**Hand-over after the customer visit: six-rotor survey drone**

The customer assembles inspection kits for a large wind-turbine manufacturer. They need a six-rotor camera drone with folding arms and retracting legs, 6,000 a year. Their contract is reopened every year, so bought parts should be common sizes that another maker can supply.

**Flight**
- Ready to fly without camera: 1,630 g.
- 25 minutes in the air at an average of 190 W, on a 15.2 V pack that suits their chargers.
- Carries a 500 g camera.
- Holds position by satellite, senses obstacles ahead, shows its heading by lights from below, and sends the picture back by radio.

**Size**
- At most 850 mm over the turning propellers.
- Folds, with propellers on, into their case: 430 x 430 x 380 mm inside, including foam.

**Camera**
- Their cameras hang up to 120 mm below the mount and must clear a flat floor.
- The camera's shoe slides from the front over two outward flanges, 36 mm over their outer edges and 2 mm thick. It has eight electrical contacts, and a cross bar behind which a catch can drop.
- In flight the legs must be out of the picture all round. They may take 5 seconds to move.

**Handling**
- Crews work on gravel tracks, often in gloves. Folding, battery, camera and propellers must need no tools.
- It must be impossible to lock a propeller onto a motor that turns the other way.
- Crews land hard. Allow for 15 g straight down with the camera on, on a floor too slippery to help the legs.
- They fly in drizzle, and expect to go on doing so.

Please tell us early if any of these can't be reached together. Mass and flight time matter most to them.

## Design

## What the brief loads

With its camera the aircraft should weigh 2.13 kg, or 3.5 N of lift per rotor in a hover.

A 15 g landing puts 2.13 x 9.81 x 15 / 2 = 157 N on each leg. With no friction, that force acts 82 mm outboard of the leg's pivot, which makes 12.9 N m. This sizes the leg drive.

The case and the 850 mm limit size the rotors and the fold.

## Layout: fitting 768 mm into a 430 mm case

| Choice | Taken | Alternative, at the brief's limits |
|---|---|---|
| Propellers | 248 mm, on a 260 mm radius: 768 mm overall | 270 mm needs a 282 mm radius. It saves about 8% of hover power, but folds to about 365 mm high and leaves 7 mm of foam at top and bottom |
| Arm fold | Down, 85° | A level swing of 90° leaves the motors 195 mm from the centre, and blade tips at best 231 mm: 462 mm across, too wide |
| Leg drive | Screw and nut | A servo on the pivot would take 12.9 N m in its gears at each hard landing |
| Battery | Slides in from the tail | Loading from above needs a 151 x 47 mm hole in the deck that ties the arms together |

Neighbouring propellers clear each other by 12 mm. Folded, with blades laid along the arms and legs down, the aircraft measures about 386 x 345 x 335 mm.

A moulded frame carries everything: a deck over the battery tunnel, six forks for the arms, and eight beams that take the arms' lift across the tunnel. The upper shell also holds the arm catches, and the lower one carries the camera mount and the radio.

## Rotors

The motors turn the propellers directly. If hover at 1,630 g takes 5,000 rpm (an estimate), each rotor gives 2.67 N there and 2.67 x (8/5)² = 6.8 N at 8,000 rpm. All six then lift 41 N.

Torque rises the same way, from about 0.05 to 0.128 N m. A 720 rpm/V motor gives 13.3 mN m per ampere, so 10 A yields 0.133 N m. That is 4% over an estimate, before the motor's own losses: full thrust has to be measured, and the current limit raised if it falls short. Of two 684 bearings, 16 mm between centres, the lower takes the 6.8 N, against a static rating of about 200 N.

The propeller is pushed down and twisted 30° under three lugs, and drive torque tightens it. A sprung button locks it and must be pressed for removal. A rib behind each ledge strikes the lug of the opposite-hand adapter before the hub can twist home.

## A fold that lift keeps closed

Lift pushes the arm up against a stop, so flight loads don't hang on the catch. Full thrust makes 6.8 N x 176 mm = 1.2 N m at the hinge. The stop acts about 10 mm above the 3 mm pin, which therefore sees some 120 N, or 8 MPa in double shear. The 12 x 10 mm carbon tube bends at 0.90 N m / 88 mm³ = 10 MPa.

Two urethane buffers press each arm back onto its catch with an estimated 0.7 N m. Hover with the camera lifts 0.61 N m at the target mass, and 0.68 N m at the mass estimated below. The arm's own weight comes off that, but urethane relaxes with time and heat, so whether it stays seated has to be worked out. A thumb on the root's sprung tongue frees it.

## Legs that hold with the motor off

An N20 gear motor turns an M3 screw, whose nut swings the leg through a slot.
- **Speed:** 16.8 mm of travel at 0.5 mm pitch is 34 turns, or 4.0 s at 500 rpm.
- **Torque:** about 20 N on the nut at 10 mm gives 0.2 N m. The leg's weight needs roughly 0.05 N m.
- **Landing:** 12.9 N m over 13.05 mm puts 990 N on the nut. The screw can't be driven backwards, and its tip passes 760 N through a brass cup into the case.

The nut's 4.5 mm trunnions see about 190 MPa, or 215 MPa at the estimated mass; half-hard brass bar yields at about 310 MPa. Their sharp shoulders see more and need a fillet. Under the tip's 1.6 mm face the cup sees some 380 MPa, or 420 MPa at that mass, and needs a harder metal.

The leg holder is milled from aluminium 6061-T6. At the mass estimated below, a 15 g landing puts 1,100 N on its slot, 5.5 mm beyond the root. The two cheeks are 8.9 mm thick together and 8.8 mm deep there, and bend at 6.1 N m / 115 mm³ = 53 MPa, with about twice that in the slot's corner. This would leave nylon little or no margin, above all when it is moist; the aluminium yields at about 240 MPa. It is twice as heavy, which costs 7 g a leg.

## Battery, boards and leads

Four 5,250 mAh cells give 79.8 Wh. The case leaves the stack 3.2 mm to swell. Ledges on the pack stop it entering upside down, and a thumb latch holds it.

One main board above the tunnel carries all six speed controllers. This keeps them out of the pods, at the price of three phase leads through each arm. The leads pass close over the hinge pin, with a slack loop under the hood. The satellite aerial sits under the top shell, the radio under the tail with an aerial on each side pod, two sonar transducers in the chin, and lamps under every motor.

A shorted bridge could catch fire, and the pack's 60 A fuse is too big to prevent it. Each motor bridge therefore has its own 12 A fuse under the board, against 8.3 A at full thrust. A stalled motor may draw too little to blow it, so its controller must switch it off, which isn't specified yet.

Open vents in the flanks would let drizzle fall in beside the boards. The flanks therefore have none, and the boards are coated, with their contacts masked. An estimated 8 W of heat makes 9.6 kJ in 20 minutes. The main board, frame and top shell weigh 215 g and take up about 300 J per degree, so they warm by some 32 °C even if no heat gets out.

## Pieces and processes

At 6,000 aircraft a year, and 36,000 arm roots and pods, moulds are justified. Parts are drawn to open in one main direction, with slides where sockets need them.

| Pieces | Material | Process |
|---|---|---|
| Shells, trim, radio box and lid | PC-ABS | Injection moulding |
| Battery case and cap | PC-ABS V0 | Injection moulding |
| Frame, arm roots, pods, propellers, adapters, retract cases, tees, camera plates | PA6-GF30 | Injection moulding; frame and pod bores drilled |
| Power button, lamp covers | PC | Injection moulding |
| Latch, lock buttons | Acetal | Injection moulding |
| Motor base and bell | Aluminium 6061-T6 | Turned, milled |
| Leg holder | Aluminium 6061-T6 | Milled, anodised |
| Motor shaft | Stainless 420 | Turned, hardened, ground |
| Hinge pin | Stainless 304 | Headed, groove turned |
| Lead nut, thrust cup | Brass C360 | Turned |
| Dampers, grommets, sonar rings | Silicone | Compression moulding |
| Arm buffers | TPU | Cut from cord |
| Skid sleeves | Foam | Moulded |
| Latch and lock springs | Stainless 304 | Coiled |
| Circuit boards | FR4 | Etched, reflowed, coated |

Bearings, clips, leg pins, O-rings and screws are standard sizes. Carbon tubes, motor kits, gear motors, cells, fuses, radio and sonar are bought too.

## Assembly and service

1. Build the arms, draw their leads through, and pin them to the frame.
2. Screw in the main board and plug in the leads.
3. Fit the lower shell, retracts, radio and camera mount. The retract screws go in from above while the top is open.
4. Plug in the satellite lead and close the top shell with eight screws from below.
5. Fit legs, battery and propellers.

Removing those eight screws opens the electronics. One bolt frees each leg.

## Check against the brief

| Target | Verdict |
|---|---|
| 6,000 a year | Moulding suits it: 36,000 arm roots at about a minute each take 600 hours. Milling and assembly have to be timed |
| 1,630 g | **Missed**: the pieces add up to an estimated 1,880 g |
| 25 min at 190 W | **Missed**: power grows as mass^1.5, to about 235 W and 20 min, using the whole pack. Will the customer take this mass and time, or 270 mm propellers for about 22 min and 7 mm of foam? |
| 15.2 V | Met: 4 x 3.8 V; the fit to the customer's chargers has to be agreed |
| 500 g camera | To be tested: 41 N of lift against 23 N at the estimated mass; about 14 min of flight |
| 850 mm | Met: 768 mm |
| Case | Met: about 386 x 345 x 335 mm in 430 x 430 x 380 mm, with 22 mm a side for foam |
| 120 mm camera | Met: 143 mm from rail to floor |
| Camera shoe | Met: 36 mm flanges, eight contacts, sprung catch |
| Clear view | Met up to level: the raised legs lie wholly above the rail's underside, their sleeves by 65 mm. How far above level do the cameras see? |
| Legs in 5 s | To be tested: 4.0 s at rated speed, but the motor creeps into its end stop at low current |
| No tools; propeller hand | Met; handling in gloves to be tested |
| 15 g landing | **Not met yet**: the thrust cup needs a harder metal, and the lead nut's shoulders a fillet. To be tested: the aluminium leg holder sees about 110 MPa in its slot's corner and yields at 240 MPa. To be worked out before release: each retract's inner two screws, at some 600 N each in nylon; the camera's dampers, at 74 N; the arm catches, at 120 N or more each |
| Drizzle | **Not met yet**: the flanks are closed and the boards coated, but there is no IP rating, and a spray test has to show which gaps need seals. Cooling in the closed shell has to be tested too |
| Position, obstacles, lights, picture | Equipment fitted; performance to be tested |
| Second sources | Met for standard parts; motor kit, cells, gear motors, battery connectors, radio and sonar need a qualified alternative |

Crews land hard, and the extra mass adds 12% to the load on the legs. The leg holder is anodised against corrosion by the wet carbon strut, and has to be drop-tested with the whole leg. A blown bridge fuse stops a rotor, and the one opposite must then idle for balance. Landing on four has to be tested: they lift 27 N at most, against 23 N with the camera.

## Hard landings, shorts and rain: before release

The model that follows has no seals at the arm mouths, the retracts, the tail, the radio box's cooling slots and the power button, whose gap faces up over the main board. The spray test, the cooling test, the drop test and the landing on four rotors hold up its release. So do the harder thrust cup, the lead nut's fillet, the stall cut-off and the loads still to be worked out. The customer's answer on mass and flight time is needed before moulds are ordered.

design.py (build123d, millimetres) builds the pieces and their assembly, and ends with product, the parts list, where each made piece names the folder of its shop programs. Its other words: bodies: what moves as one, the first standing still; joins: how the copies of a body hold; joints: a tree, each at 0 in the pose drawn; stops: copies that meet at the end of a range; loops: pins that close a linkage; couples: gears, screws, belts and cables; followers: pushed along until they touch; springs: their two ends; cables: drawn only; order: each copy with the way it comes from, and how far; show: about six seconds of the product at work; bends: pressed aside as the other moves; limbs: a latch, tab or flap that bends as part of its piece; yearly: how many are made in a year; spec: the ratings, loads, sizes and flows of such a product; drives: what moves each axis; tools: tool points with their payload; balances: it walks, flies, swims or balances. Part 1 of 4:

FILE: design.py
"""The nose points to -x."""

import functools
import math

from build123d import *


# ---------------------------------------------------------------- sizes
# The aircraft is symmetric: all six arms stand at one dihedral, and each skid has a sleeve at both ends.
# Body heights count from the seam between the two shells; arm sizes are radii from the middle of the rotor circle.
ROTOR_R = 260
ARM_ANGLES = (30, 90, 150, 210, 270, 330)  # the first rotor turns anticlockwise, then by turns
PROP_ANGLES = (74, 51, 140, 114, 26, 142)
DRAFT = 1
RIB_DRAFT = 0.6

# Screws for plastics, ST2.2
PILOT_D = 1.8
CLEAR_D = 2.4
BOSS_D = 4.8
WELL_D = 4.8
WELL_WALL = 1.2
WELL_FLOOR = 1.5

# Shells. Rows: x, half width at the seam, half width at the shoulder, height of the shoulder, height of the crown
WALL, BLEND = 1.6, 4
CANOPY = [(-100, 6, 4.5, 3, 3.5), (-99, 13, 10, 7, 8), (-97, 20, 15.5, 11, 13), (-94, 26, 21, 14, 17), (-89, 33, 27, 17, 20), (-78, 43, 35, 20, 24),
          (-60, 53, 44, 22, 28), (-40, 60, 50, 23.5, 30.5), (-15, 65, 53.5, 24, 32), (15, 66, 55, 23.5, 32.5), (45, 61, 52, 21, 30), (70, 49, 42, 19, 25),
          (83, 38, 32, 16.5, 20), (89, 28, 23, 14, 16.5), (92, 18, 14, 10, 11.5), (93, 10, 7.5, 6, 7)]
BOWL_DEPTHS = [(3, 3.5), (7, 8), (11, 13), (14, 17), (16, 20), (19, 25), (23, 31), (26, 34), (28, 36), (28, 36), (25, 33), (20, 26), (16, 20), (13, 16), (10, 11.5), (6, 7)]
BOWL = [(*row[:3], *depths) for row, depths in zip(CANOPY, BOWL_DEPTHS)]
HOOD_R = (50, 93)
HOOD_HALF = (23.5, 15.6)
HOOD_TOP = (15.5, 19)
HOOD_DEPTH = 14
MOUTH_HALF = 11
MOUTH_TOP = 15.4
LIP_T, LIP_RIB_R, LIP_RIB_Y = 2.6, 82, (5.8, 7.4)  # the lip on which an arm's catch hangs
LIP_LAND, LIP_RELIEF, LIP_RELIEF_HALF = 0.7, 17, 7  # beyond its land the lip's underside rises at this angle, clear of the arm's tongue
GRIP_GROOVES = (71, 75, 79, 83)
PANEL_X, PANEL_Z, PANEL_TILT = 53, 32, 6.5  # raised panel over the satellite aerial
PANEL = (55, 44)
SPINE_X = (-60, 14)
TRIM_T = 1.4
TRIM_GAP, TRIM_GATE_X = 0.2, -90.9
TRIM_OUTER = [(-91, 0), (-89.5, 14), (-85, 24.5), (-76, 29.5), (-65, 33), (-38, 40), (-11, 45), (16, 47.5), (36, 48.5), (48, 47), (59, 39.5), (73, 27.5)]
TRIM_INNER = [(-77.5, 0), (-76.5, 13), (-73.5, 22), (-65, 27), (-38, 35), (-11, 40), (16, 42.5), (27, 42.5), (35, 39.5), (47, 27.5)]
LOUVRE_FIELD = [(48.5, 29.5), (67.5, 29.5), (57, 38.5), (47, 44.5), (32, 44.5), (38, 40)]
LOUVRE_X, LOUVRE_T, LOUVRE_DEPTH = 29, 2, 1  # the louvres lie over the main board, and are blind grooves in the trim's thicker ends, so that no rain gets in
LOUVRE_PITCH, LOUVRE_W, LOUVRE_ANGLE = 2.8, 1.3, 17
NOTCH_X, NOTCH_HALF, NOTCH_Z = 83.5, 16, 14.6
THUMB_REST_X, THUMB_REST_HALF, THUMB_REST_Z = (84.8, 90), 11.5, 17.6
NOSE_SEAM_Y, NOSE_SEAM_W, GROOVE_DEPTH = 20, 1, 0.5
BUTTON_X, BUTTON = -84, (10, 14)
BUTTON_STOP_Z, BUTTON_LIFT = 16.5, 0.4  # the lift keeps any tolerance from holding the switch down
KEEL_X, KEEL_HALF, KEEL_Z = (-94, 86), 28, -40.5
TAIL_HALF, TAIL_TOP = 25.7, 8.3
CATCH_X, CATCH_PLAY, CATCH_DEPTH = 90.1, 0.45, 1.6
SHELL_SCREWS = [(x, y) for x in (-41, 41) for y in (-45, 45)]
FRAME_SCREWS = [(x, y) for x in (-24, 24) for y in (-50, 50)]
HOOD_SCREWS = [(x, y) for x in (-17, 17) for y in (-65.5, 65.5)]  # they hold the side hoods' seam shut against the pull of the arms' catches
WELL_TOP = -0.5
WELLS = [*[(x, y, WELL_TOP) for x, y in SHELL_SCREWS + FRAME_SCREWS], *[(x, y, 0) for x, y in HOOD_SCREWS]]  # under the frame, or under the top shell at the seam
KEEL_BOSS_Z, RADIO_BOSS_Z, KEEL_PILOT_Z = -46, -47.5, -40  # the screws of camera mount and radio end 0.7 or more short of their holes' floor
TABS, TAB_T, TAB_HIGH = [(-36, 59), (38, 60.7)], 1.2, 2  # they locate the top shell
SONAR_Y, SONAR_Z, SONAR_D = 12, -26, 14
SONAR_X, SONAR_BACK = KEEL_X[0] + 0.2, 12.6

DECK_Z = (2.5, 4.3)
TUNNEL_HALF, TUNNEL_X, TUNNEL_LEAD_IN = 24, (-62, 80), (2, 1)
LEAD_HOLES, LEAD_HOLE_D = [(x, y) for x in (-22.5, 22.5) for y in (-40, 40)], 10.5
BEAMS, BEAM_TOP = [(13, 3.2, 60), (31, 2.4, 46), (49, 2.4, 45), (58, 2.4, 27)], 10.2  # x, thickness and half length: they carry the arms' lift across the tunnel
DECK_WINDOWS = [(0, 14, 18), (22, 8, 11.5), (40, 8, 18), (-22, 8, 11.5), (-40, 8, 18)]  # x, length, half width
FORK_R, FORK_HALF, FORK_T, FORK_Z = (79, 89.5), 10.8, 2.2, -12
HINGE_R, HINGE_Z, PIN_D, PIN_SEAT_D = 84, -6, 3, 2.97
PIN_L, PIN_HEAD, PIN_HEAD_Y, PIN_GROOVE, PIN_GROOVE_D = 27.4, (5, 1), 12.9, (25.95, 26.65), 2.3  # its head and a DIN 6799 clip keep it in the fork, 0.5 or more clear of the hood
PIN_SIDES = (1, 1, -1, 1, 1, -1)  # the head lies on the side from which the fork is open to a press
# Two urethane buffers in the stop wall press each arm onto its catch with 0.7 N m, more than it lifts in a hover, and take up the mouldings' tolerances.
# The hard stop lies OVER_TRAVEL degrees further up, so that the hook always gets past its lip
BUFFER_D, BUFFER_R, BUFFER_Y, BUFFER_Z, OVER_TRAVEL = 4, 77.9, 9.4, (1, 7.3), 1.5
FOLD, STOP_RIB_R, STOP_HALF, STOP_T, STOP_RIBS = 85, 62, 7, 4, (-5.6, 0, 5.6)
LEAD_WAY_HALF, LEAD_WAY_Z = 4.4, -3.6  # the arm's leads pass close over the pin, so that folding takes up little slack
RETRACT_SEAT_Z = 1.1
BOARD_Z, BOARD_T = 11, 1.6
MID_SCREW, MID_RIB_T = (23, 15.5), 1.6  # four screws round the flight controller keep the board's first mode far above the blades' beat
BOARD_SCREWS = [(way * x, side * y) for x, y in ((BEAMS[-1][0], 13), MID_SCREW) for way in (-1, 1) for side in (-1, 1)]
BOARD_PROPS = [(way * x, y) for x, *_ in BEAMS[:3] for way in (-1, 1) for y in (-34, 34)]  # on the beams, beside the motors' sockets
SOCKET_SCREWS = [(-66, -12), (-66, 12)]

# Arms
DIHEDRAL = 15.5
ROOT_END = (127, 12.5)  # radius and height at which the tube leaves the root
ROOT = [(-56, 10.5, -11, 12, 3.6), (-44, 10.5, -11, 12, 3.6), (-32, 10.4, -10.8, 11.9, 3.6), (-21, 9.7, -9.9, 10.9, 3.3), (-10, 8.9, -8.9, 9.9, 2.8), (0, 8, -8, 8.5, 2.3)]  # x, half width, bottom, top, fullness
SLIT = [(-8, 7, 8), (-21, 7.8, 8.8), (-38.5, 7.8, 9.5)]  # x, bottom, top: it runs over the tube's socket, whose wall keeps the glue in
SLIT_X, TONGUE_END, SLIT_DOT_D = SLIT[0][0], SLIT[-1][0], 1.6
PAD_X, PAD_HALF, PAD_HIGH = (-31.3, -21), 5.5, 0.3
HOOK_X, HOOK_Z = -35.5, 13.65  # a push of 5 N at the pod squeezes the buffers and clicks the hook in
TAIL_LEAN = 1.2  # degrees; with the stop wall's draft it gives the over-travel
TONGUE_PRESS = 2.7  # degrees
TUBE_D, TUBE_BORE, GLUE_GAP = 12, 10, 0.1
TUBE_X = (-20, 115)
KEY_L, KEY_HALF, KEY_PLAY = 2.4, (1.5, 0.3), 0.03  # a wedge in each socket enters a notch in the tube's end, and clocks it
SOCKET_FLOOR = 1.6
GROMMET_D, GROMMET_BORE, GROMMET_L, GROMMET_FLANGE, GROMMET_SLIT = 10.6, 4.6, 5, (12.6, 1.2), 1
MOTOR_Z = 42
POD_END = 222
POD_R, POD_BORE_R, POD_Z, POD_FLOOR = 18.7, 16.3, (-4.5, 8.5), 2.2
SKIRT_R, POD_WAY_D, POD_WINDOW_X, POD_DRILLED = (14.4, 16), 10, -28.5, 12
RIM_TILT, RIM_ROUND = 6, 1.2
NECK = [(-43, 7.9, 8.1), (-36, 8.1, 8.2), (-29, 8.5, 8.3), (-23, 9.3, 8.4), (-18, 11, 8.4), (-14, 13, 8.3), (-10, 14.4, 8.2)]  # x, half width, half height
LAMP_Z, LAMP_T, LAMP_D, LAMP_SCREW_R, LAMP_FLOOR, LAMP_PADS_X, LAMP_PAD_PITCH = -5.4, 1, 24, 9, 1.1, -9.6, 2.7
COVER_R, COVER_Z, TONGUE_Z = (15.6, 10), -12.5, -7
AERIAL_Y, AERIAL_Z, AERIAL_D, AERIAL_L = 20, -9.5, 9.5, 59

# Motor, 2312, 720 rpm/V. Heights count from its foot
FOOT_D, FOOT_T, FOOT_HOLES = 29, 4, [(8, 0), (-8, 0), (0, 9.5), (0, -9.5)]  # M3 on the 16 x 19 cross
FOOT_TURN = 45
STEM_D, STEM_SEAT_D, STEM_BORE, STEM_TOP = 11, 12.4, 8, 20
BEARING_D, BEARING_W, BEARING_Z = 9, 4, (0, 16)  # 684ZZ
INNER_RING_D, BALL_CIRCLE_D, BALL_D = 5.6, 6.5, 1.4
BEARING_SEAT_D, BELL_SEAT_D = 8.99, 4.02  # pressed fits
JOURNAL_D = 3.99  # g5: the shaft slides through both bearings by hand
SHAFT_D, COLLAR_D, GROOVE_D = 4, 5.4, 3.2
STATOR_D, STATOR_Z, AIR_GAP = 23, (7, 19), 0.4
FOOT_NOTCH_R, FOOT_NOTCH_D = 12.6, 10
CLIP_Z = BEARING_Z[0] - 0.9
BELL_D, RING_BORE, RING_Z = 30, 28, (5.5, 21.5)
BELL_Z, BELL_TOP_D, BELL_WEB = 26.5, 24, 4
SPIGOT_D, SPIGOT_L, RECESS_D = 27.94, 2, 25.8  # glued into the magnet ring
BELL_PILOT_D, BELL_PILOT_L = 7.47, 1.2  # it centres the adapter
SHAFT_TOP = BELL_Z + BELL_PILOT_L
BELL_WINDOWS, WINDOW_R, WINDOW_W, WINDOW_SPAN, WINDOW_DEPTH = 9, 12.2, 4, 13, BELL_WEB + 0.3  # they open in the shoulder, outside the propeller's hub

# Propeller and its lock. Heights count from the top of the bell
HUB_D, HUB_BORE, HUB_Z, HUB_ROOF = 26, 22, (0.4, 11.8), 9.4
POCKET_R, POCKET_SPAN, POCKET_DEPTH, HUB_STEP_D = 11.7, 23, 1.3, 14.6
HUB_WEB_SPAN, HUB_WEB_Z = 34, 5.6  # behind each blade
LOCK_ANGLES, LOCK_TWIST, LEDGE_Z, LOCK_PUSH = (30, 150, 270), 30, 2.6, 0.4  # the hub can be pushed down this far, to twist it
HUB_RING, RING_SQUEEZE = (13, 2), 0.45  # an O-ring on the adapter's three arms presses the hub up against the lugs with 23 N
RING_SEAT_Z, RING_SHOULDER_R = HUB_ROOF - HUB_RING[1] + RING_SQUEEZE, HUB_RING[0] / 2 + 0.15
LUG_RAMP = (6, 0.4)  # lead-in under each lug: degrees, height
LUG_SPAN, HAND_KEY = (-19, 10), (11, 18.6)  # degrees from a ledge's middle. The key is a rib behind the ledge; on the other hand's adapter it comes first, and strikes the lug
ADAPTER_R, ADAPTER_SCREW_R, ADAPTER_T = 9.2, 7.2, 2
COLUMN_D, COLUMN_PLAY, COLUMN_TOP = 10, 0.15, HUB_Z[1] - 0.3  # the adapter's column guides the hub, with play for two mouldings' scatter
LUG_R = HUB_BORE / 2 - 0.35
PLUNGER_D, PLUNGER_TOP, PLUNGER_TRAVEL = 7, 13.6, 1.5
PLUNGER_FOOT = BELL_PILOT_L + PLUNGER_TRAVEL
WING_R, WING_T, WING_STEP_Z, WING_TIP_R, WING_PLAY = 7.3, 1.5, 6.4, 6.2, 0.12
PROP_PITCH = 145
BLADE = [(10, 14, 5.6, 0), (14.5, 10.6, 4.3, -0.2), (18, 13, 3.6, -0.5), (25, 19, 2.8, -1), (36, 23, 2.4, -1.2), (50, 23.5, 2.1, -1.2), (70, 21.5, 1.8, -1), (90, 18, 1.5, -0.7), (108, 14.5, 1.3, -0.3), (120, 11.5, 1.2, 0), (124, 8.5, 1.1, 0)]  # radius, width in plan, thickness, sweep
BLADE_Z, BLADE_STEEPEST = 7.4, 27
CUFF_R, CUFF_EDGE, CUFF_STEEPEST = 25, 3.6, 12  # inside this radius the blade flares into the hub: its trailing edge thickens and its pitch eases
BLADE_EDGE = 0.4  # the land to which the trailing edge tapers; the nose is round
CHORD = (0, 0.05, 0.18, 0.5, 0.72, 0.87, 0.96, 0.99, 1)  # from the trailing edge
FULLNESS = (0, 0.5, 0.85, 1, 1, 1, 1, 1, 1)  # from the edge's thickness to the middle's
NOSE = (1, 1, 1, 1, 1, 0.89, 0.58, 0.3, 0)

# Landing gear. Retract sizes count from the leg's pivot, outboard and up
LEG_PIVOT, LEG_RAISED, LEG_SWING, LEG_L = (48, -51), 18, 80, 175
SCREW_U = -10
NUT_V = SCREW_U * math.tan(math.radians(LEG_SWING / 2))
GEARBOX_V, TIP_V, TIP_D = 15.5, -16, 2
CUP_D, CUP_L, CUP_FLOOR, CUP_BORE = 5, 3.2, 1.2, 2.1
CASE_U, CASE_T, CASE_ROOM, MOTOR_ROOM, CASE_SCREW_W = (-22.5, 6), 10.4, 7.8, 6.1, 7
LEG_PIN_D, LEG_PIN_L = 4, 22  # ISO 2338; pin, nut, guides and tail are sized for a landing at 15 g, 990 N on the nut
CASE_TOP = RETRACT_SEAT_Z - LEG_PIVOT[1]
CASE_SCREWS, CASE_MOUNTS, CASE_MOUNT_W, CASE_LEAD_U = [(2.2, 20), (-16, -16.5)], (-4, 2.8), 6.5, -5
MOUNT_PILOT_D, MOUNT_CLEAR_D = 2.4, 3.1  # ST2.9
SWITCH_U, SWITCH, SWITCH_V, SWITCH_PRESS, SWITCH_TRAVEL = -17.2, (6.2, 8.2, 2.7), 6.4, 0.6, 1.1
HOLDER_X, HOLDER_R, HOLDER_BOLT, CHEEK_Z = (11, 33), 6.5, (23, 10), (3.05, 7.5)
NUT_D, NUT_HALF, TRUNNION_D, TRUNNION_HALF = 7, 2.6, 4.5, 11.5
GUIDE_WALL, GUIDE_FLOOR = 2.2, 1.5  # a rib on each case half holds the nut's guide
HOLDER_TAIL = [(-9, -2), (-6, -5.9), (7.4, -11.3), (9.6, -9.8), (14.8, -4), (14.8, 4), (8, 8.6), (0, HOLDER_R)]  # along and across its slot; the deeper prong bears on the nut in a landing
SOCKET_D = 15.6
SKID_D, SKID_BORE, SKID_X = 10, 8, (-127, 127)
TEE_D, TEE_L, TEE_STEM, TEE_SEAT = 13.6, 35, 33, 8
SLEEVE_D, SLEEVE_L, SLEEVE_END = 25, 50, 10

# Battery, 4S 5250 mAh
PACK_X, PACK_HALF, PACK_Z, PACK_WALL = (-62, 89), 23.6, (-38.5, 2.1), 1.3
PACK_MID = sum(PACK_Z) / 2
PACK_LEAD_IN = (3.5, 2)
PACK_KEY_Y, PACK_KEY_T, TUNNEL_Z = 25.2, 2, PACK_MID + 0.4  # the keys run under the tunnel's walls; those of a pack that is upside down strike them
CELL, CELL_X, CELL_TAB_Y = (136, 43, 8.7), 18, 18  # the cell as delivered; the case leaves the stack 3.2, or 9%, to swell
CAP_X, CAP_HALF, CAP_Z, CAP_WALL, CAP_R = (86.2, 96.5), 25.3, (PACK_Z[0] - 1.7, 8), 1.5, 70
PULL_X, PULL_HALF, PULL_DEPTH = (89.5, 92), 12, 9
CAP_SCREWS, CAP_SCREW_Z, CAP_PILOT_L = [(90.1, -15), (90.1, 15)], CAP_Z[0] + 0.25, 9  # from below, beside the pull tab, into two towers outside the tray's end wall
CAP_FIN_Y, CAP_FIN_X = (9.45, 10.95), 93.4  # two fins on the lid lap the latch's guides, and are bonded to them in shear
LATCH_BACK = 94.4
PLUG_HALF, PLUG_HIGH, BLADES_Y = 12, 4.5, (-8, -2.5, 0, 2.5, 8)
LATCH_HALF, LATCH_TRAVEL, LATCH_FOOT, LATCH_SEAT, THUMB_Z = 8, 2.2, -14, -26, (-9, -6)
PACK_TRAVEL = 152

# Camera mount, radio, boards
DAMPERS = [(x, side * y) for x, y in ((-78, 37), (-35, 54)) for side in (-1, 1)]
MOUNT_Z, CARRIER_Z, PLATE_T, EYE_D, BAR_W, DAMPER_NECK = -52, -65, 2.5, 13.5, 7, 6.4
DAMPER_BORE, SAFETY_PINS, SAFETY_DROP = 3.6, DAMPERS[1:3], 2  # on one diagonal
MOUNT_SCREWS = [(x, y) for x in (-58, -38) for y in (-10, 10)]
RAIL_X, RAIL_Z = (-57, -39), (-74.5, -72.5)
CATCH_ROOT_X, CATCH_TOOTH_X, CATCH_END_X, CATCH_HALF, CATCH_Z = -57, -32, -20, 5, (-72.6, -70.4)  # the camera's catch
CATCH_LIFT = 4.2  # degrees
CONTACT_X, CONTACT_SINK = -66, 0.6
CAMERA_LEAD, CAMERA_WAY = (-75.5, 0), (5.6, 13)  # the way passes a JST GH plug of eight ways, 11.25 x 4.15
CONTACT_SCREWS = [(CONTACT_X, -8.5), (CONTACT_X, 8.5)]
RADIO = [(19, -40), (66, -40), (66, -33), (76, -33), (76, 33), (66, 33), (66, 40), (19, 40)]
RADIO_Z = -66
RADIO_SCREWS = [(x, y) for x in (28, 66) for y in (-14, 14)]
RADIO_LEADS, RADIO_WAY = [(28, -33), (28, 33)], (11, 5.8)  # the way passes a JST GH plug of six ways, 8.75 x 4.15
MAIN_HALF = [(-89, 14), (-85, 20), (-64, 20), (-57, 41), (57, 41), (64, 20), (78, 20)]
MAIN_OUTLINE = [*[(x, -y) for x, y in MAIN_HALF], *MAIN_HALF[::-1]]
STAGE_X, PHASE_Y, PHASE_PITCH = (-36, 0, 36), 37.5, 9.6
PHASE_PADS = [(x + j * PHASE_PITCH, side * PHASE_Y) for side in (-1, 1) for x in STAGE_X for j in (-1, 0, 1)]
BATTERY_PADS = [(-76, -5.5), (-76, 5.5)]  # minus and plus
BRIDGE_FUSE, FUSE_Y = (6.1, 2.7, 2.7), 28  # one for each motor's bridge, under the board and between the frame's beams
PHASE_BULLET, BATTERY_BULLET = (2, 2.6, 7.8, 3.4), (3.5, 4.5, 9, 4)  # bullet connectors: pin, outside, length of the socket, length of the plug's cup
BULLET_PLAY, BULLET_PROUD = 0.1, 0.4  # in the board's hole and over its top
PLUGS = {"pack": (-79.5, -16.6), "sonar": (-69.5, -16.6), "camera": (-71.5, 16.6), "radio": (70.5, 16.6), "flight": (-24, 0), "retract": (-18, 37.7), "side lamp": (18, 37.6),
         "corner lamp": (56.9, 30)}  # sockets of the main board
FLIGHT_PLUGS, SATELLITE_PLUG = [(-16.6, 0), (16.6, 8)], (33.4, -6)
FLIGHT, FLIGHT_PAD = (40, 32, 1.2), (24, 20, 6)
SATELLITE, SATELLITE_X, SATELLITE_Z = (42, 38, 1.2), 51, 21
SATELLITE_SCREWS = [(SATELLITE_X + x, y) for x in (-17.5, 17.5) for y in (-15.5, 15.5)]

SEAM_Z = -RAIL_Z[0]
ROOT_AT = Pos(ROOT_END[0], 0, ROOT_END[1]) * Rot(0, -DIHEDRAL, 0)
RISE = math.tan(math.radians(DIHEDRAL))
POD_MOUTH = (POD_END - ROTOR_R, 0, ROOT_END[1] + (POD_END - ROOT_END[0]) * RISE - MOTOR_Z)
POD_TUBE_AT = Pos(*POD_MOUTH) * Rot(0, -DIHEDRAL, 0)
POD_SOCKET = TUBE_X[1] - (POD_END - ROOT_END[0]) / math.cos(math.radians(DIHEDRAL))
BOTTOM = (Align.CENTER, Align.CENTER, Align.MIN)


# ---------------------------------------------------------------- shapes that many pieces use
def polar(radius, angle):
    return radius * math.cos(math.radians(angle)), radius * math.sin(math.radians(angle))


def outline(points, radius=0):
    """A closed outline with rounded corners."""
    turn = sum(a[0] * b[1] - a[1] * b[0] for a, b in zip(points, [*points[1:], points[0]]))
    with BuildSketch() as sketch:
        Polygon(*(points if turn > 0 else points[::-1]), align=None)
        if radius:
            fillet(sketch.vertices(), radius)
    return sketch.sketch


def panel(x0, x1, y0, y1, radius=0):
    return outline([(x0, y0), (x1, y0), (x1, y1), (x0, y1)], radius)


def bar(start, end, width=BAR_W):
    way = Vector(end) - Vector(start)
    return Pos(*start) * Rot(0, 0, math.degrees(math.atan2(way.Y, way.X))) * panel(0, way.length, -width / 2, width / 2)


def sector(inner, outer, start, end):
    with BuildSketch() as sketch:
        with BuildLine():
            arcs = [CenterArc((0, 0), radius, start, end - start) for radius in (inner, outer)]
            Line(arcs[0] @ 0, arcs[1] @ 0)
            Line(arcs[0] @ 1, arcs[1] @ 1)
        make_face()
    return sketch.sketch


def drafted(sketch, z0, z1, angle=DRAFT):
    """The sketch raised or sunk from z0 to z1, narrowing on the way by the draft angle."""
    solids = []
    for face in sketch.faces():
        solid = Solid.extrude(face, (0, 0, abs(z1 - z0)))
        if angle:
            solid = solid.draft([f for f in solid.faces() if abs(f.normal_at().Z) < 0.5], Plane.XY, angle)
        solids.append(Pos(0, 0, z0) * (solid if z1 > z0 else solid.mirror(Plane.XY)))
    return solids[0] if len(solids) == 1 else Compound(solids)


def both_ways(sketch, half, angle=DRAFT):
    """The sketch thickened to both sides of a parting plane, with draft."""
    return drafted(sketch, 0, half, angle) + drafted(sketch, 0, -half, angle)


def post(x, y, d, z0, z1, angle=RIB_DRAFT):
    """A round boss or core pin, d across at z0 and narrowing toward z1."""
    plane, high = Plane((x, y, z0), x_dir=(1, 0, 0), z_dir=(0, 0, z1 - z0)), abs(z1 - z0)
    return Solid.make_cone(d / 2, d / 2 - high * math.tan(math.radians(angle)), high, plane) if angle else Solid.make_cylinder(d / 2, high, plane)


def rod(d, start, end, angle=0):
    """The same between two points."""
    way = Vector(end) - Vector(start)
    return Plane(start, z_dir=way).location * post(0, 0, d, 0, way.length, angle)


def tube_seat(d, floor, mouth, reach=0):
    """The tapered socket into which a tube is glued, with its lead-in; reach carries its core pin on outward."""
    out = (Vector(mouth) - Vector(floor)).normalized()
    return rod(d + GLUE_GAP, floor, Vector(mouth) + out * (1 + reach), -0.5) + rod(d + 1.2, mouth, Vector(mouth) - out * 0.5, 45)


def tube_key(grow=0):
    """The wedge that clocks a tube whose end lies on x = 0, or the notch for it.."""
    wide, narrow = (half + grow for half in KEY_HALF)
    wedge = outline([(-0.5, -wide), (0, -wide), (KEY_L + grow, -narrow), (KEY_L + grow, narrow), (0, wide), (-0.5, wide)])
    return drafted(wedge, TUBE_BORE / 2 + (-1 if grow else 0.3), TUBE_D / 2 + 0.4, 0)


def block(x0, x1, y0, y1, z0, z1):
    return Solid.make_box(abs(x1 - x0), abs(y1 - y0), abs(z1 - z0), Plane((min(x0, x1), min(y0, y1), min(z0, z1))))


def turned(points):
    """A profile of (radius, z) revolved about z."""
    with BuildPart() as part:
        with BuildSketch(Plane.XZ):
            add(outline(points))
        revolve(axis=Axis.Z)
    return part.part


def even(rows, count):
    """Rows at even steps, on curves that pass through the given ones and never overshoot them."""
    steps = [math.hypot(b[0] - a[0], max(abs(v - u) for u, v in zip(a[1:], b[1:]))) for a, b in zip(rows, rows[1:])]
    rates = [[(v - u) / h for u, v in zip(a, b)] for a, b, h in zip(rows, rows[1:], steps)]
    slopes = [rates[0], *([2 * p * q / (p + q) if p * q > 0 else 0 for p, q in zip(a, b)] for a, b in zip(rates, rates[1:])), rates[-1]]
    out = []
    for i in range(count):
        s, k = i * sum(steps) / (count - 1), 0
        while k < len(steps) - 1 and s > steps[k]:
            s, k = s - steps[k], k + 1
        t, h = s / steps[k], steps[k]
        out.append([(1 + 2 * t) * (1 - t) ** 2 * a + t * (1 - t) ** 2 * h * p + t * t * (3 - 2 * t) * b + t * t * (t - 1) * h * q for a, b, p, q in zip(rows[k], rows[k + 1], slopes[k], slopes[k + 1])])
    return out


def oval(x, half, low, high, fullness, first=0):
    """A section across x between an ellipse (fullness 2) and a rectangle."""
    turns = [math.radians(first + 22.5 * k) for k in range(16)]
    reach = [(abs(math.cos(t)) ** fullness + abs(math.sin(t)) ** fullness) ** (-1 / fullness) for t in turns]
    points = [(x, half * r * math.cos(t), (low + high) / 2 + (high - low) / 2 * r * math.sin(t)) for t, r in zip(turns, reach)]
    return Wire([Edge.make_spline(points, periodic=True, parameters=list(range(17)))])


def dome(rows, depth, side, blend):
    """A shell's surface, or one that lies depth under it: steep flanks, a rounded shoulder and a low crown. It runs a little past the seam."""
    middle, length = (rows[0][0] + rows[-1][0]) / 2, (rows[-1][0] - rows[0][0]) / 2
    fx, fy, fz = 1 - depth / length, 1 - depth / max(r[1] for r in rows), 1 - depth / max(r[4] for r in rows)
    sections = []
    for x, half, shoulder, high, crown in even(rows, 30):
        lean, end = half - shoulder, shoulder * (1 - 0.6 * blend)
        flank = [(half + 0.02 * lean, -0.06 * high), (half - 0.1 * lean, 0.3 * high), (shoulder + blend * 1.3 * lean, high * (1 - blend))]
        corner = (flank[2][0] + (flank[2][0] - flank[1][0]) * blend / (0.7 - blend), high)
        corner = (max(corner[0], shoulder - 0.1 * lean), high)
        rise = (crown - high) / (corner[0] - end / 2)
        top = high + rise * (corner[0] - end)
        half_line = [*flank[:2], flank[2], corner, (end, top), (end / 2, crown)]
        points = [Vector(middle + (x - middle) * fx, way * y * fy, side * z * fz) for way, line in ((1, half_line), (-1, half_line[::-1])) for y, z in line]
        skin = Edge.make_bspline(points, [0] * 4 + [k / 9 for k in range(1, 9)] + [1] * 4, 3)
        sections.append(Wire([skin, Edge.make_line(points[-1], points[0])]))
    return Solid.make_loft(sections)


# ---------------------------------------------------------------- shells
@functools.cache
def canopy(depth=0):
    return dome(CANOPY, depth, 1, 0.14)


@functools.cache
def bowl(depth=0):
    return dome(BOWL, depth, -1, 0.3)


def at_arms(shape, angles=ARM_ANGLES):
    return [Rot(0, 0, angle) * shape for angle in angles]


def both_sides(shape):
    return [shape, shape.mirror(Plane.XZ)]


def junctions(shell):
    """The edges at which hoods and humps rise from a shell's skin."""
    skin = shell.faces().filter_by(GeomType.BSPLINE).sort_by(SortBy.AREA)[-1]
    return [e for e in skin.edges() if abs(e.center().Z) > 0.5 and CANOPY[0][0] + 0.1 < e.center().X < CANOPY[-1][0] - 0.1]


def tabs(z0, z1, into_wall=0):
    """The tabs over the seam, or the ribs that carry them."""
    half = TAB_T / 2 + 0.2 * bool(into_wall)
    return [tab for x, y in TABS for tab in both_sides(drafted(panel(x - half, x + half, y - 1.9 - half, y + into_wall), z0, z1, RIB_DRAFT))]


def hood_plan(depth, end_wall=WALL):
    (r0, r1), (h0, h1) = HOOD_R, HOOD_HALF
    end = r1 - end_wall * bool(depth)
    return outline([(r0, depth - h0), (end, depth - h1), (end, h1 - depth), (r0, h0 - depth)])


def upper_hood(depth=0):
    """The socket over an arm's hinge, or the room in it."""
    with BuildPart() as hood:
        add(drafted(hood_plan(depth, LIP_T), 0, 24, 2))
        slope = math.degrees(math.atan2(HOOD_TOP[1] - HOOD_TOP[0], HOOD_R[1] - HOOD_R[0]))
        split(bisect_by=Plane(Pos(HOOD_R[1], 0, HOOD_TOP[1] - depth) * Rot(0, -slope, 0)), keep=Keep.BOTTOM)
        fillet(hood.faces().sort_by(Axis.Z)[-1].edges().sort_by(Axis.X)[1:3], 3.5 - depth)
        if not depth:
            fillet([e for e in hood.faces().sort_by(Axis.X)[-1].edges() if e.center().Z > 1], 0.8)
    return hood.part


def lower_hood(depth=0):
    with BuildPart() as hood:
        add(drafted(hood_plan(depth), 0, depth - HOOD_DEPTH, DRAFT))
        if not depth:
            fillet(hood.faces().sort_by(Axis.Z)[0].edges().sort_by(Axis.X)[1:3], 2.5)
            fillet([e for e in hood.faces().sort_by(Axis.X)[-1].edges() if e.center().Z < -1], 0.8)
    return hood.part


def hood_boss(x, y):
    """A screw's boss that is joined to a side hood's flank.."""
    half, middle = BOSS_D / 2 + 0.2, x + math.copysign(1, x)
    return drafted(panel(middle - half - 1, middle + half + 1, y - half, y + half, BOSS_D / 2), HOOD_TOP[1], 0, RIB_DRAFT)


def satellite_panel(depth=0):
    length, width = PANEL[0] - 2 * depth, PANEL[1] - 2 * depth
    with BuildPart() as hump:
        add(drafted(panel(-length / 2 - 7, length / 2 + 7, -width / 2 - 7, width / 2 + 7, 15 - depth), -12 - depth, -depth, 30))
        fillet(hump.faces().sort_by(Axis.Z)[-1].edges(), 2.5 - depth)
        if not depth:
            add(drafted(panel(2 - length / 2, length / 2 - 2, 2 - width / 2, width / 2 - 2, 7), -0.3, 1, 0), mode=Mode.SUBTRACT)
            add(drafted(panel(3 - length / 2, length / 2 - 3, 3 - width / 2, width / 2 - 3, 6), -0.5, 0, 0))
    return Pos(PANEL_X, 0, PANEL_Z) * Rot(0, PANEL_TILT, 0) * hump.part


def trim_plan(grow=0):
    """The U of the trim, seen from above."""
    lines = []
    for line, way in ((TRIM_OUTER, 1), (TRIM_INNER, -1)):
        edge = Edge.make_spline([*[Vector(x, -y) for x, y in line[:0:-1]], *map(Vector, line)])
        half = [edge @ (k / 60) + (edge % (k / 60)).rotate(Axis.Z, 90) * way * grow for k in range(30, 61)]
        half[-1] += (edge % 1) * ((line[-1][1] - grow - half[-1].Y) / (edge % 1).Y)
        lines += [[*[Vector(p.X, -p.Y) for p in half[:0:-1]], *half]]
    with BuildSketch() as plan:
        with BuildLine():
            edges = [Spline(*line) for line in lines]
            Line(edges[0] @ 0, edges[1] @ 0)
            Line(edges[0] @ 1, edges[1] @ 1)
        make_face()
    return plan.sketch


def above_trim_floor(plan, depth, step):
    """What lies over the trim's underside, or over a surface depth under that, within a plan. From x = step on it is deeper, for the louvres."""
    return drafted(plan, 8, 40, 0) - canopy(LOUVRE_T + depth) - (canopy(TRIM_T + depth) & block(-110, step, -70, 70, 5, 45))


def button_plan(grow=0):
    return panel(BUTTON_X - BUTTON[0] / 2 - grow, BUTTON_X + BUTTON[0] / 2 + grow, -BUTTON[1] / 2 - grow, BUTTON[1] / 2 + grow, 1.5 + grow)


def grip_grooves():
    grooves = []
    for k, radius in enumerate(GRIP_GROOVES):
        top = HOOD_TOP[0] + (HOOD_TOP[1] - HOOD_TOP[0]) * (radius - HOOD_R[0]) / (HOOD_R[1] - HOOD_R[0])
        grooves += at_arms(drafted(panel(radius - 0.7, radius + 0.7, k * 0.7 - 12.5, 12.5 - k * 0.7, 0.6), top - 0.5, top + 1, 0), (90, 270))
    return grooves


def thumb_rest(depth=0):
    """The block in the tail's notch, or the room in it."""
    plan = panel(THUMB_REST_X[0] + depth, THUMB_REST_X[1] - depth, depth - THUMB_REST_HALF, THUMB_REST_HALF - depth, 1.2 - depth / 2)
    with BuildPart() as rest:
        add(drafted(plan, NOTCH_Z - 1 - depth, THUMB_REST_Z - depth, 2))
        if not depth:
            fillet(rest.faces().sort_by(Axis.Z)[-1].edges(), 0.6)
    return rest.part


@functools.cache
def top_outside():
    spine = outline([(SPINE_X[0], -0.9), (SPINE_X[1], -1.9), (SPINE_X[1], 1.9), (SPINE_X[0], 0.9)], 0.85)
    with BuildPart() as shell:
        add(canopy())
        split(bisect_by=Plane.XY)
        add([*at_arms(upper_hood()), satellite_panel()])
        fillet(junctions(shell), BLEND)
        trim_bed = above_trim_floor(trim_plan(TRIM_GAP), 0, LOUVRE_X - TRIM_GAP)
        notch = drafted(panel(NOTCH_X - 0.5, 100, -NOTCH_HALF - 0.5, NOTCH_HALF + 0.5, 4), NOTCH_Z + 10, NOTCH_Z, 3)
        nose_seams = both_sides(block(CANOPY[0][0], BUTTON_X - 2, NOSE_SEAM_Y - NOSE_SEAM_W / 2, NOSE_SEAM_Y + NOSE_SEAM_W / 2, -1, 30))
        grooves = [groove - canopy(GROOVE_DEPTH) for groove in (drafted(spine, 20, 40, 0), *nose_seams)]
        add([trim_bed, *grooves, notch, *grip_grooves()], mode=Mode.SUBTRACT)
        add(thumb_rest())
    return shell.part


@functools.cache
def top_inside():
    """All that the core forms: the room under the top shell, and its openings."""
    mouth = outline([(-MOUTH_HALF - 0.3, -9), (MOUTH_HALF + 0.3, -9), (MOUTH_HALF, MOUTH_TOP), (-MOUTH_HALF, MOUTH_TOP)], 3)
    relief = Pos(HOOD_R[1] - LIP_T - 0.6 + LIP_LAND, MOUTH_TOP) * Rot(0, 0, LIP_RELIEF) * panel(-1, 4, -2, 0)
    with BuildPart() as room:
        add(canopy(WALL))
        split(bisect_by=Plane.XY)
        add([*at_arms(upper_hood(WALL)), satellite_panel(WALL)])
        add([above_trim_floor(trim_plan(1.6), 1.3, LOUVRE_X - 1.6),  # wall under the trim
             drafted(panel(NOTCH_X - 2.2, 100, -NOTCH_HALF - 2.2, NOTCH_HALF + 2.2, 5), NOTCH_Z + 12, NOTCH_Z - WALL, 2),
             *[rib for side in both_sides(drafted(panel(LIP_RIB_R, HOOD_R[1] - 1, *LIP_RIB_Y), 26, MOUTH_TOP + 0.2, RIB_DRAFT)) for rib in at_arms(side)],
             block(CATCH_X, 100, -TAIL_HALF + 2, TAIL_HALF - 2, -4, 20),  # catch of the battery's latch
             drafted(button_plan(1.5), 24, BUTTON_STOP_Z + BUTTON_LIFT),  # guide of the power button
             *[post(x, y, BOSS_D + 0.4, 27, DECK_Z[1]) for x, y in SHELL_SCREWS], *[hood_boss(x, y) for x, y in HOOD_SCREWS],
             *[post(x, y, BOSS_D, 35, SATELLITE_Z) for x, y in SATELLITE_SCREWS]], mode=Mode.SUBTRACT)
        add([*at_arms(Plane.YZ.location * drafted(mouth, HOOD_R[1] - LIP_T - 1.2, HOOD_R[1] + 2, 0)), *at_arms(across(drafted(relief, -LIP_RELIEF_HALF, LIP_RELIEF_HALF, 0))), thumb_rest(WALL),
             drafted(panel(84, 100, -TAIL_HALF - 0.2, TAIL_HALF + 0.2), -2, TAIL_TOP),
             drafted(button_plan(0.3), BUTTON_STOP_Z - 1, 26, RIB_DRAFT),
             *[post(x, y, PILOT_D + 0.1, foot, foot + 13, 0.5) for screws, foot in ((SHELL_SCREWS, DECK_Z[1]), (HOOD_SCREWS, 0)) for x, y in screws],
             *[post(x, y, PILOT_D, SATELLITE_Z, SATELLITE_Z + 6.2, 0.5) for x, y in SATELLITE_SCREWS]])
    return room.part


def make_top_shell():
    with BuildPart() as shell:
        add(top_outside())
        add(top_inside(), mode=Mode.SUBTRACT)
    return shell.part


def louvres():
    """The slots in both ends of the trim, at full depth."""
    with BuildSketch() as slots:
        with Locations(Pos(52, 36) * Rot(0, 0, LOUVRE_ANGLE)):
            with GridLocations(1, LOUVRE_PITCH, 1, 7):
                Rectangle(60, LOUVRE_W)
        add(outline(LOUVRE_FIELD), mode=Mode.INTERSECT)
    return both_sides(drafted(slots.sketch, 10, 40, 0))


def trim_blank():
    """The trim's underside with all that lies over it, and the hole of the power button."""
    return above_trim_floor(trim_plan(), -0.04, LOUVRE_X) - drafted(button_plan(0.2), 10, 40, 0)


def make_trim():
    with BuildPart() as trim:
        add(trim_blank())
        add([slots - canopy(LOUVRE_DEPTH) for slots in louvres()], mode=Mode.SUBTRACT)
        add(canopy(), mode=Mode.INTERSECT)
        split(bisect_by=Plane.YZ.offset(TRIM_GATE_X))  # where the gate is cut off
    return trim.part


def make_power_button():
    switch_top = BOARD_Z + BOARD_T + 5
    flange = panel(BUTTON_X - BUTTON[0] / 2 - 0.1, BUTTON_X + BUTTON[0] / 2 + 1.2, -BUTTON[1] / 2 - 1.2, BUTTON[1] / 2 + 1.2, 2.7)
    with BuildPart() as button:
        add(drafted(button_plan(), BUTTON_STOP_Z, 26))
        face = Pos(BUTTON_X, 0, 21.6) * Rot(0, -21, 0)
        split(bisect_by=Plane(face), keep=Keep.BOTTOM)
        add(drafted(flange, BUTTON_STOP_Z, BUTTON_STOP_Z - 1.2, 0))
        add(drafted(button_plan(-1.2), BUTTON_STOP_Z - 1.2, BUTTON_STOP_Z + 2), mode=Mode.SUBTRACT)
        add(post(BUTTON_X, 0, 3.2, BUTTON_STOP_Z + 2, switch_top, DRAFT))  # stem
        add(face * Solid.make_sphere(5, Plane((0, 0, 4.5))), mode=Mode.SUBTRACT)  # dimple for the finger
    return button.part


def keel(depth=0):
    """The battery's tunnel and the chin, or the room in them."""
    with BuildPart() as box:
        with BuildSketch(mode=Mode.PRIVATE) as plan:
            add(panel(KEEL_X[0] + depth, KEEL_X[1] + 10 * bool(depth), depth - KEEL_HALF, KEEL_HALF - depth))
            fillet(plan.vertices().group_by(Axis.X)[0], 8 - depth)
        add(drafted(plan.sketch, 0, KEEL_Z + depth), mode=Mode.REPLACE)
        fillet(box.faces().sort_by(Axis.Z)[0].edges().sort_by(Axis.X)[:-1], 3.5 - depth)
    return box.part


def battery_rail():
    """The pack slides on it, up a ramp at its rear end.."""
    end = KEEL_X[1] - 2
    return across(drafted(outline([(PACK_X[0], KEEL_Z + 1), (end, KEEL_Z + 1), (end - 4, PACK_Z[0]), (PACK_X[0], PACK_Z[0])]), 17, 18.4, 0))


def plug_way(x, y, length, width, z0, z1):
    """A slot through which a lead passes with its plug.."""
    return drafted(panel(x - length / 2, x + length / 2, y - width / 2, y + width / 2, 1.2), z0, z1, RIB_DRAFT)


@functools.cache
def lower_outside():
    bosses = [(x, y, z) for screws, z in ((MOUNT_SCREWS, KEEL_BOSS_Z), (RADIO_SCREWS, RADIO_BOSS_Z)) for x, y in screws]
    with BuildPart() as shell:
        add(bowl())
        split(bisect_by=Plane.XY, keep=Keep.BOTTOM)
        add(at_arms(lower_hood()))
        fillet(junctions(shell), BLEND)
        add([keel(), *tabs(0, TAB_HIGH), *[post(x, y, BOSS_D + 0.4, KEEL_Z, z, DRAFT) for x, y, z in bosses]])
        add([*[post(x, y, PILOT_D, z, KEEL_PILOT_Z, 0.5) for x, y, z in bosses],
             *[post(x, y, WELL_D + 0.8, KEEL_Z, top - WELL_FLOOR) for x, y, top in WELLS]], mode=Mode.SUBTRACT)
    return shell.part


@functools.cache
def lower_inside():
    """All that the core forms: the room in the lower shell, and its openings.."""
    with BuildPart() as room:
        add(bowl(WALL))
        split(bisect_by=Plane.XY, keep=Keep.BOTTOM)
        add([keel(WALL), *at_arms(lower_hood(WALL))])
        add([*[post(x, y, WELL_D + 0.8 + 2 * WELL_WALL, KEEL_Z, top) for x, y, top in WELLS],
             *tabs(-16, 0, 2), *both_sides(battery_rail())], mode=Mode.SUBTRACT)
        add([*at_arms(drafted(panel(FORK_R[0] - 0.8, HOOD_R[1] + 5, -MOUTH_HALF - 0.3, MOUTH_HALF + 0.3, 0.5), 0, -30, RIB_DRAFT)),  # the arms fold through here
             drafted(panel(KEEL_X[1] - 1, 100, -TAIL_HALF - 0.5, TAIL_HALF + 0.5), 0, -30),
             *both_sides(drafted(panel(-CASE_T - 0.6, CASE_T + 0.6, LEG_PIVOT[0] - 19.6, LEG_PIVOT[0] + 6.6, 0.5), -10, KEEL_Z, RIB_DRAFT)),
             *[post(x, y, CLEAR_D, top, top - 3, 0) for x, y, top in WELLS],
             *[plug_way(x, y, *RADIO_WAY, -25, KEEL_Z - 1) for x, y in RADIO_LEADS], plug_way(*CAMERA_LEAD, *CAMERA_WAY, KEEL_Z + 3, KEEL_Z - 1)])
    return room.part


def sonar_holes():
    return [rod(SONAR_D + 2.1, (KEEL_X[0] - 6, y, SONAR_Z), (KEEL_X[0] + 4, y, SONAR_Z)) for y in (-SONAR_Y, SONAR_Y)]


def make_lower_shell():
    with BuildPart() as shell:
        add(lower_outside())
        add(lower_inside(), mode=Mode.SUBTRACT)
        add(sonar_holes(), mode=Mode.SUBTRACT)
    return shell.part


# ---------------------------------------------------------------- inner frame
def retract_holes():
    return [(w, side * (LEG_PIVOT[0] + u)) for side in (-1, 1) for u in CASE_MOUNTS for w in (-CASE_MOUNT_W, CASE_MOUNT_W)]

def hinge_bores():
    return at_arms(rod(PIN_SEAT_D, (HINGE_R, -14, HINGE_Z), (HINGE_R, 14, HINGE_Z)))


def lead_ways():
    return at_arms(drafted(panel(STOP_RIB_R - 0.4, FORK_R[0] + 0.5, -LEAD_WAY_HALF, LEAD_WAY_HALF), DECK_Z[1], LEAD_WAY_Z))


def buffer_seats():
    """Two upright bores for each arm, which break through the stop wall's face."""
    return [seat for y in (-BUFFER_Y, BUFFER_Y) for seat in at_arms(post(BUFFER_R, y, BUFFER_D - 0.1, BUFFER_Z[1], BUFFER_Z[0]) + post(BUFFER_R, y, BUFFER_D + 0.5, BUFFER_Z[1], BUFFER_Z[1] - 0.4, 45))]


def beam(x, thick, half):
    """A rib across the deck, which slopes down at its ends."""
    with BuildPart() as rib:
        add(drafted(panel(x - thick / 2, x + thick / 2, -half, half), DECK_Z[1], BEAM_TOP, RIB_DRAFT))
        slope = min(14, half - TUNNEL_HALF + 2)
        chamfer(rib.faces().sort_by(Axis.Z)[-1].edges().filter_by(Axis.X), slope, BEAM_TOP - DECK_Z[1] - 1, reference=rib.faces().sort_by(Axis.Z)[-1])
    return rib.part


@functools.cache
def frame_blank():
    """A deck over the battery with beams on it and the tunnel's walls under it, and a ribbed spoke that ends in a fork for each arm."""
    side, low, top = FORK_HALF + FORK_T, *DECK_Z
    with BuildPart() as frame:
        with BuildSketch(mode=Mode.PRIVATE) as spoke:
            add(panel(24, FORK_R[1], -side, side))
            add([panel(20, FORK_R[0] - FORK_T, -FORK_HALF, FORK_HALF), panel(FORK_R[0], 100, -FORK_HALF, FORK_HALF)], mode=Mode.SUBTRACT)
            add([panel(STOP_RIB_R - 2, STOP_RIB_R, -side, side), panel(FORK_R[0] - STOP_T, FORK_R[0], -side, side),
                 *[panel(STOP_RIB_R - 1, FORK_R[0] - 1, y - 1.6, y + 1.6) for y in STOP_RIBS]])  # they back the wall that stops the folded arm
        add(at_arms(drafted(spoke.sketch, top, FORK_Z, RIB_DRAFT)))
        add(both_sides(drafted(panel(*TUNNEL_X, TUNNEL_HALF - 0.2, TUNNEL_HALF + 1.6), top, TUNNEL_Z, RIB_DRAFT)))
        add(drafted(panel(-100, 100, -TUNNEL_HALF - 0.1, TUNNEL_HALF + 0.1), TUNNEL_Z - 1, top, RIB_DRAFT), mode=Mode.SUBTRACT)
        with BuildSketch(Plane.XY.offset(low)):
            add(outline([(-88, -7), (-72, -TUNNEL_HALF - 1.6), (TUNNEL_X[1], -TUNNEL_HALF - 1.6), (TUNNEL_X[1], TUNNEL_HALF + 1.6), (-72, TUNNEL_HALF + 1.6), (-88, 7)]))
            add(outline([(-48.5, -50), (-27, -55), (27, -55), (48.5, -50), (48.5, 50), (27, 55), (-27, 55), (-48.5, 50)]))
            add(at_arms(panel(24, FORK_R[0] - 0.5, 0.5 - side, side - 0.5)))
            add([panel(x - length / 2, x + length / 2, -half, half, 3.5) for x, length, half in DECK_WINDOWS], mode=Mode.SUBTRACT)
            with Locations(*LEAD_HOLES):
                Circle(LEAD_HOLE_D / 2, mode=Mode.SUBTRACT)  # ways for the radio's leads and plug
            with Locations((BATTERY_PADS[0][0] - 1, 0)):
                RectangleRounded(9, 20, 3, mode=Mode.SUBTRACT)
            with Locations(*[(0, s * (LEG_PIVOT[0] + CASE_LEAD_U)) for s in (-1, 1)]):
                RectangleRounded(4.4, 9, 1, mode=Mode.SUBTRACT)  # a retract's plug passes here
        extrude(amount=top - low)
        mouth_x, (run, rise) = TUNNEL_X[1], TUNNEL_LEAD_IN
        add(across(drafted(outline([(mouth_x - run, low), (mouth_x, low), (mouth_x, low + rise)]), 0.5 - TUNNEL_HALF, TUNNEL_HALF - 0.5, 0)), mode=Mode.SUBTRACT)
        with BuildSketch(mode=Mode.PRIVATE) as seat:
            add(panel(-FORK_HALF - 0.5, FORK_HALF + 0.5, LEG_PIVOT[0] - 19, STOP_RIB_R - 1))
            with Locations((0, LEG_PIVOT[0] + CASE_LEAD_U)):
                RectangleRounded(4.4, 9, 1, mode=Mode.SUBTRACT)
        add([*[post(x, y, BOSS_D + 1, low, WELL_TOP, DRAFT) for x, y in SHELL_SCREWS + FRAME_SCREWS],
             *[post(x, y, BOSS_D + 0.2, top, BOARD_Z, DRAFT) for x, y in BOARD_SCREWS], *[post(x, y, 3.6, top, BOARD_Z, DRAFT) for x, y in BOARD_PROPS],
             *[rib for way in (-1, 1) for rib in both_sides(drafted(panel(way * BEAMS[0][0], way * BEAMS[1][0], MID_SCREW[1] - MID_RIB_T / 2, MID_SCREW[1] + MID_RIB_T / 2), top, BEAM_TOP - 2, RIB_DRAFT))],
             *[boss for one in both_sides(drafted(panel(BUFFER_R - 3.4, FORK_R[0] - 0.1, BUFFER_Y - 3.3, BUFFER_Y + 3.3, 1), top, BUFFER_Z[1], RIB_DRAFT)) for boss in at_arms(one)],
             *[post(x, y, BOSS_D, top, top + 1, DRAFT) for x, y in FRAME_SCREWS],
             post(BUTTON_X - 1, 0, 3, top, BOARD_Z, DRAFT),  # prop under the power switch
             *both_sides(drafted(panel(SONAR_X + SONAR_BACK + 0.1, SONAR_X + SONAR_BACK + 4.1, 11.2, 13.8), low, SONAR_Z - 1, RIB_DRAFT)),  # they keep the sonar in its rings
             *both_sides(drafted(seat.sketch, low, RETRACT_SEAT_Z, 0)),
             *[beam(way * x, thick, half) for x, thick, half in BEAMS for way in (-1, 1)]])
        add([*[post(x, y, CLEAR_D, top, WELL_TOP, 0) for x, y in SHELL_SCREWS + SOCKET_SCREWS],
             *[post(x, y, MOUNT_CLEAR_D, top, RETRACT_SEAT_Z, 0) for x, y in retract_holes()], *lead_ways(), *buffer_seats(),
             *[post(x, y, PILOT_D, WELL_TOP, top + 1, 0) for x, y in FRAME_SCREWS],
             *[post(x, y, PILOT_D, BOARD_Z, low, 0) for x, y in BOARD_SCREWS]], mode=Mode.SUBTRACT)
    return frame.part


def make_frame():
    with BuildPart() as frame:
        add(frame_blank())
        add(hinge_bores(), mode=Mode.SUBTRACT)
    return frame.part


# ---------------------------------------------------------------- arms
def across(shape):
    """A shape drawn in side view, turned so that its thickness lies across the arm."""
    return Plane.XZ.location * shape


def lengthwise(shape):
    """A shape drawn in the view from behind, turned so that its height lies along x."""
    return Plane.YZ.location * shape


@functools.cache
def root_outside():
    """The arm root, x along its tube, with the slit that frees the catch tongue."""
    to_root, back, heel = ROOT_AT.inverse(), FORK_R[0], HINGE_R - FORK_R[0]
    skin, (_, low, high) = Solid.make_loft([oval(*row) for row in ROOT]), SLIT[0]
    with BuildPart() as root:
        add(skin)
        with BuildSketch(mode=Mode.PRIVATE) as tail:  # stop face above the pin, rounded under it
            add(outline([(60, -30), (HINGE_R, -30), (HINGE_R, HINGE_Z), (back, HINGE_Z), (back + (30 - HINGE_Z) * math.tan(math.radians(TAIL_LEAN)), 30), (60, 30)]))
            with Locations((HINGE_R, HINGE_Z)):
                Circle(heel - 0.15, mode=Mode.SUBTRACT)
        add(to_root * across(drafted(tail.sketch, -14, 14, 0)), mode=Mode.SUBTRACT)
        add(to_root * across(both_ways(Pos(HINGE_R, HINGE_Z) * Rot(0, 0, FOLD - 90) * outline([(0, 0.2 - heel), (6, -0.1 - heel), (12, 0.5), (0, -3.6)]), STOP_HALF, DRAFT)))  # stop of the folded arm
        with BuildSketch(mode=Mode.PRIVATE) as pad:  # a thumb presses here
            add(panel(*PAD_X, -PAD_HALF, PAD_HALF))
            fillet(pad.vertices().group_by(Axis.X)[-1], PAD_HALF - 1)
        add(drafted(pad.sketch, SLIT[-1][2], HOOK_Z, 0) & Pos(0, 0, PAD_HIGH) * skin)
        add(across(both_ways(outline([(TONGUE_END - 0.5, 10.8), (HOOK_X, 10.8), (HOOK_X + 0.7, HOOK_Z), (HOOK_X - 0.5, HOOK_Z), (TONGUE_END - 0.5, 11.8)]), 5)))  # hook
        with BuildSketch(mode=Mode.PRIVATE) as slit:
            add(outline([*[(x, top) for x, _, top in SLIT], (TONGUE_END, 16), (-60, 16), (-60, SLIT[-1][1]), *[(x, bottom) for x, bottom, _ in SLIT[-2::-1]]]))
            with Locations((SLIT_X, (low + high) / 2)):
                Circle((high - low) / 2)
        add([across(both_ways(slit.sketch, 14, -RIB_DRAFT)), *both_sides(rod(SLIT_DOT_D, (SLIT_X, 4.5, low), (SLIT_X, 14, low)))], mode=Mode.SUBTRACT)
        add(to_root * rod(PIN_D + 0.1, (HINGE_R, -14, HINGE_Z), (HINGE_R, 14, HINGE_Z)), mode=Mode.SUBTRACT)
    return root.part


def root_cores(reach=0):
    """The tube's socket from the outer end, and the hollow from the inner end.."""
    socket = tube_seat(TUBE_D, (TUBE_X[0], 0, 0), (0, 0, 0), reach) - Pos(TUBE_X[0], 0, 0) * Rot(180, 0, 0) * tube_key()
    with BuildPart() as hollow:
        with BuildSketch(mode=Mode.PRIVATE) as section:
            add(outline([(-9.4, -9.6), (9.4, -9.6), (9.4, 5), (8.2, 9.9), (-8.2, 9.9), (-9.4, 5)]))
            fillet(section.vertices().group_by(Axis.Y)[0], 6.4)
        add(lengthwise(drafted(section.sketch, -70, TUBE_X[0] - SOCKET_FLOOR, 2)))
        add(rod(GROMMET_D + 0.1, (TUBE_X[0] - 3, 0, 0), (TUBE_X[0], 0, 0)))
    return socket, hollow.part


def make_arm_root():
    with BuildPart() as root:
        add(root_outside())
        add(list(root_cores()), mode=Mode.SUBTRACT)
    return root.part


def hinge_pin_profile():
    """Radius and z of the pin as headed, from its tip to the top of its head; z = 0 is under the head."""
    r, (head_d, head_t) = PIN_D / 2, PIN_HEAD
    return [(0, -PIN_L), (r - 0.2, -PIN_L), (r, 0.35 - PIN_L), (r, 0), (head_d / 2, 0), (head_d / 2, head_t - 0.3), (head_d / 2 - 0.3, head_t), (0, head_t)]


def make_hinge_pin():
    with BuildPart() as pin:
        add(turned(hinge_pin_profile()))
        add(Pos(0, 0, -PIN_GROOVE[1]) * make_ring(PIN_GROOVE_D, PIN_D + 1, PIN_GROOVE[1] - PIN_GROOVE[0]), mode=Mode.SUBTRACT)
    return pin.part


def make_arm_buffer():
    """Polyurethane cord of 85 Shore A.."""
    with BuildPart() as buffer:
        Cylinder(BUFFER_D / 2, BUFFER_Z[1] - BUFFER_Z[0], align=BOTTOM)
    return buffer.part


def make_tube(d, bore, start, end):
    with BuildPart() as tube:
        with BuildSketch(Plane.YZ.offset(start)):
            Circle(d / 2)
            Circle(bore / 2, mode=Mode.SUBTRACT)
        extrude(amount=end - start)
    return tube.part


def make_arm_tube():
    with BuildPart() as tube:
        add(make_tube(TUBE_D, TUBE_BORE, *TUBE_X))
        add([Pos(TUBE_X[0], 0, 0) * Rot(180, 0, 0) * tube_key(KEY_PLAY), Pos(TUBE_X[1], 0, 0) * Rot(0, 0, 180) * tube_key(KEY_PLAY)], mode=Mode.SUBTRACT)
    return tube.part


def make_grommet():
    """It is slit, to be laid round the threaded leads and pushed into the arm's tube, where it closes on them."""
    inner, outer, end, (flange_d, flange_t) = GROMMET_BORE / 2, GROMMET_D / 2, SOCKET_FLOOR + GROMMET_L, GROMMET_FLANGE
    with BuildPart() as grommet:
        add(turned([(inner + 0.6, -flange_t), (flange_d / 2, -flange_t), (flange_d / 2, 0), (outer, 0), (outer, end - 1), (outer - 0.8, end), (inner, end), (inner, 0.6 - flange_t)]))
        add(block(-flange_d, 0, -GROMMET_SLIT / 2, GROMMET_SLIT / 2, -flange_t, end), mode=Mode.SUBTRACT)
    return grommet.part


def tube_height(x):
    """Height of the tube's axis in the pod."""
    return POD_MOUTH[2] + (x - POD_MOUTH[0]) * RISE


def foot_holes():
    return [tuple(Vector(x, y).rotate(Axis.Z, FOOT_TURN))[:2] for x, y in FOOT_HOLES]
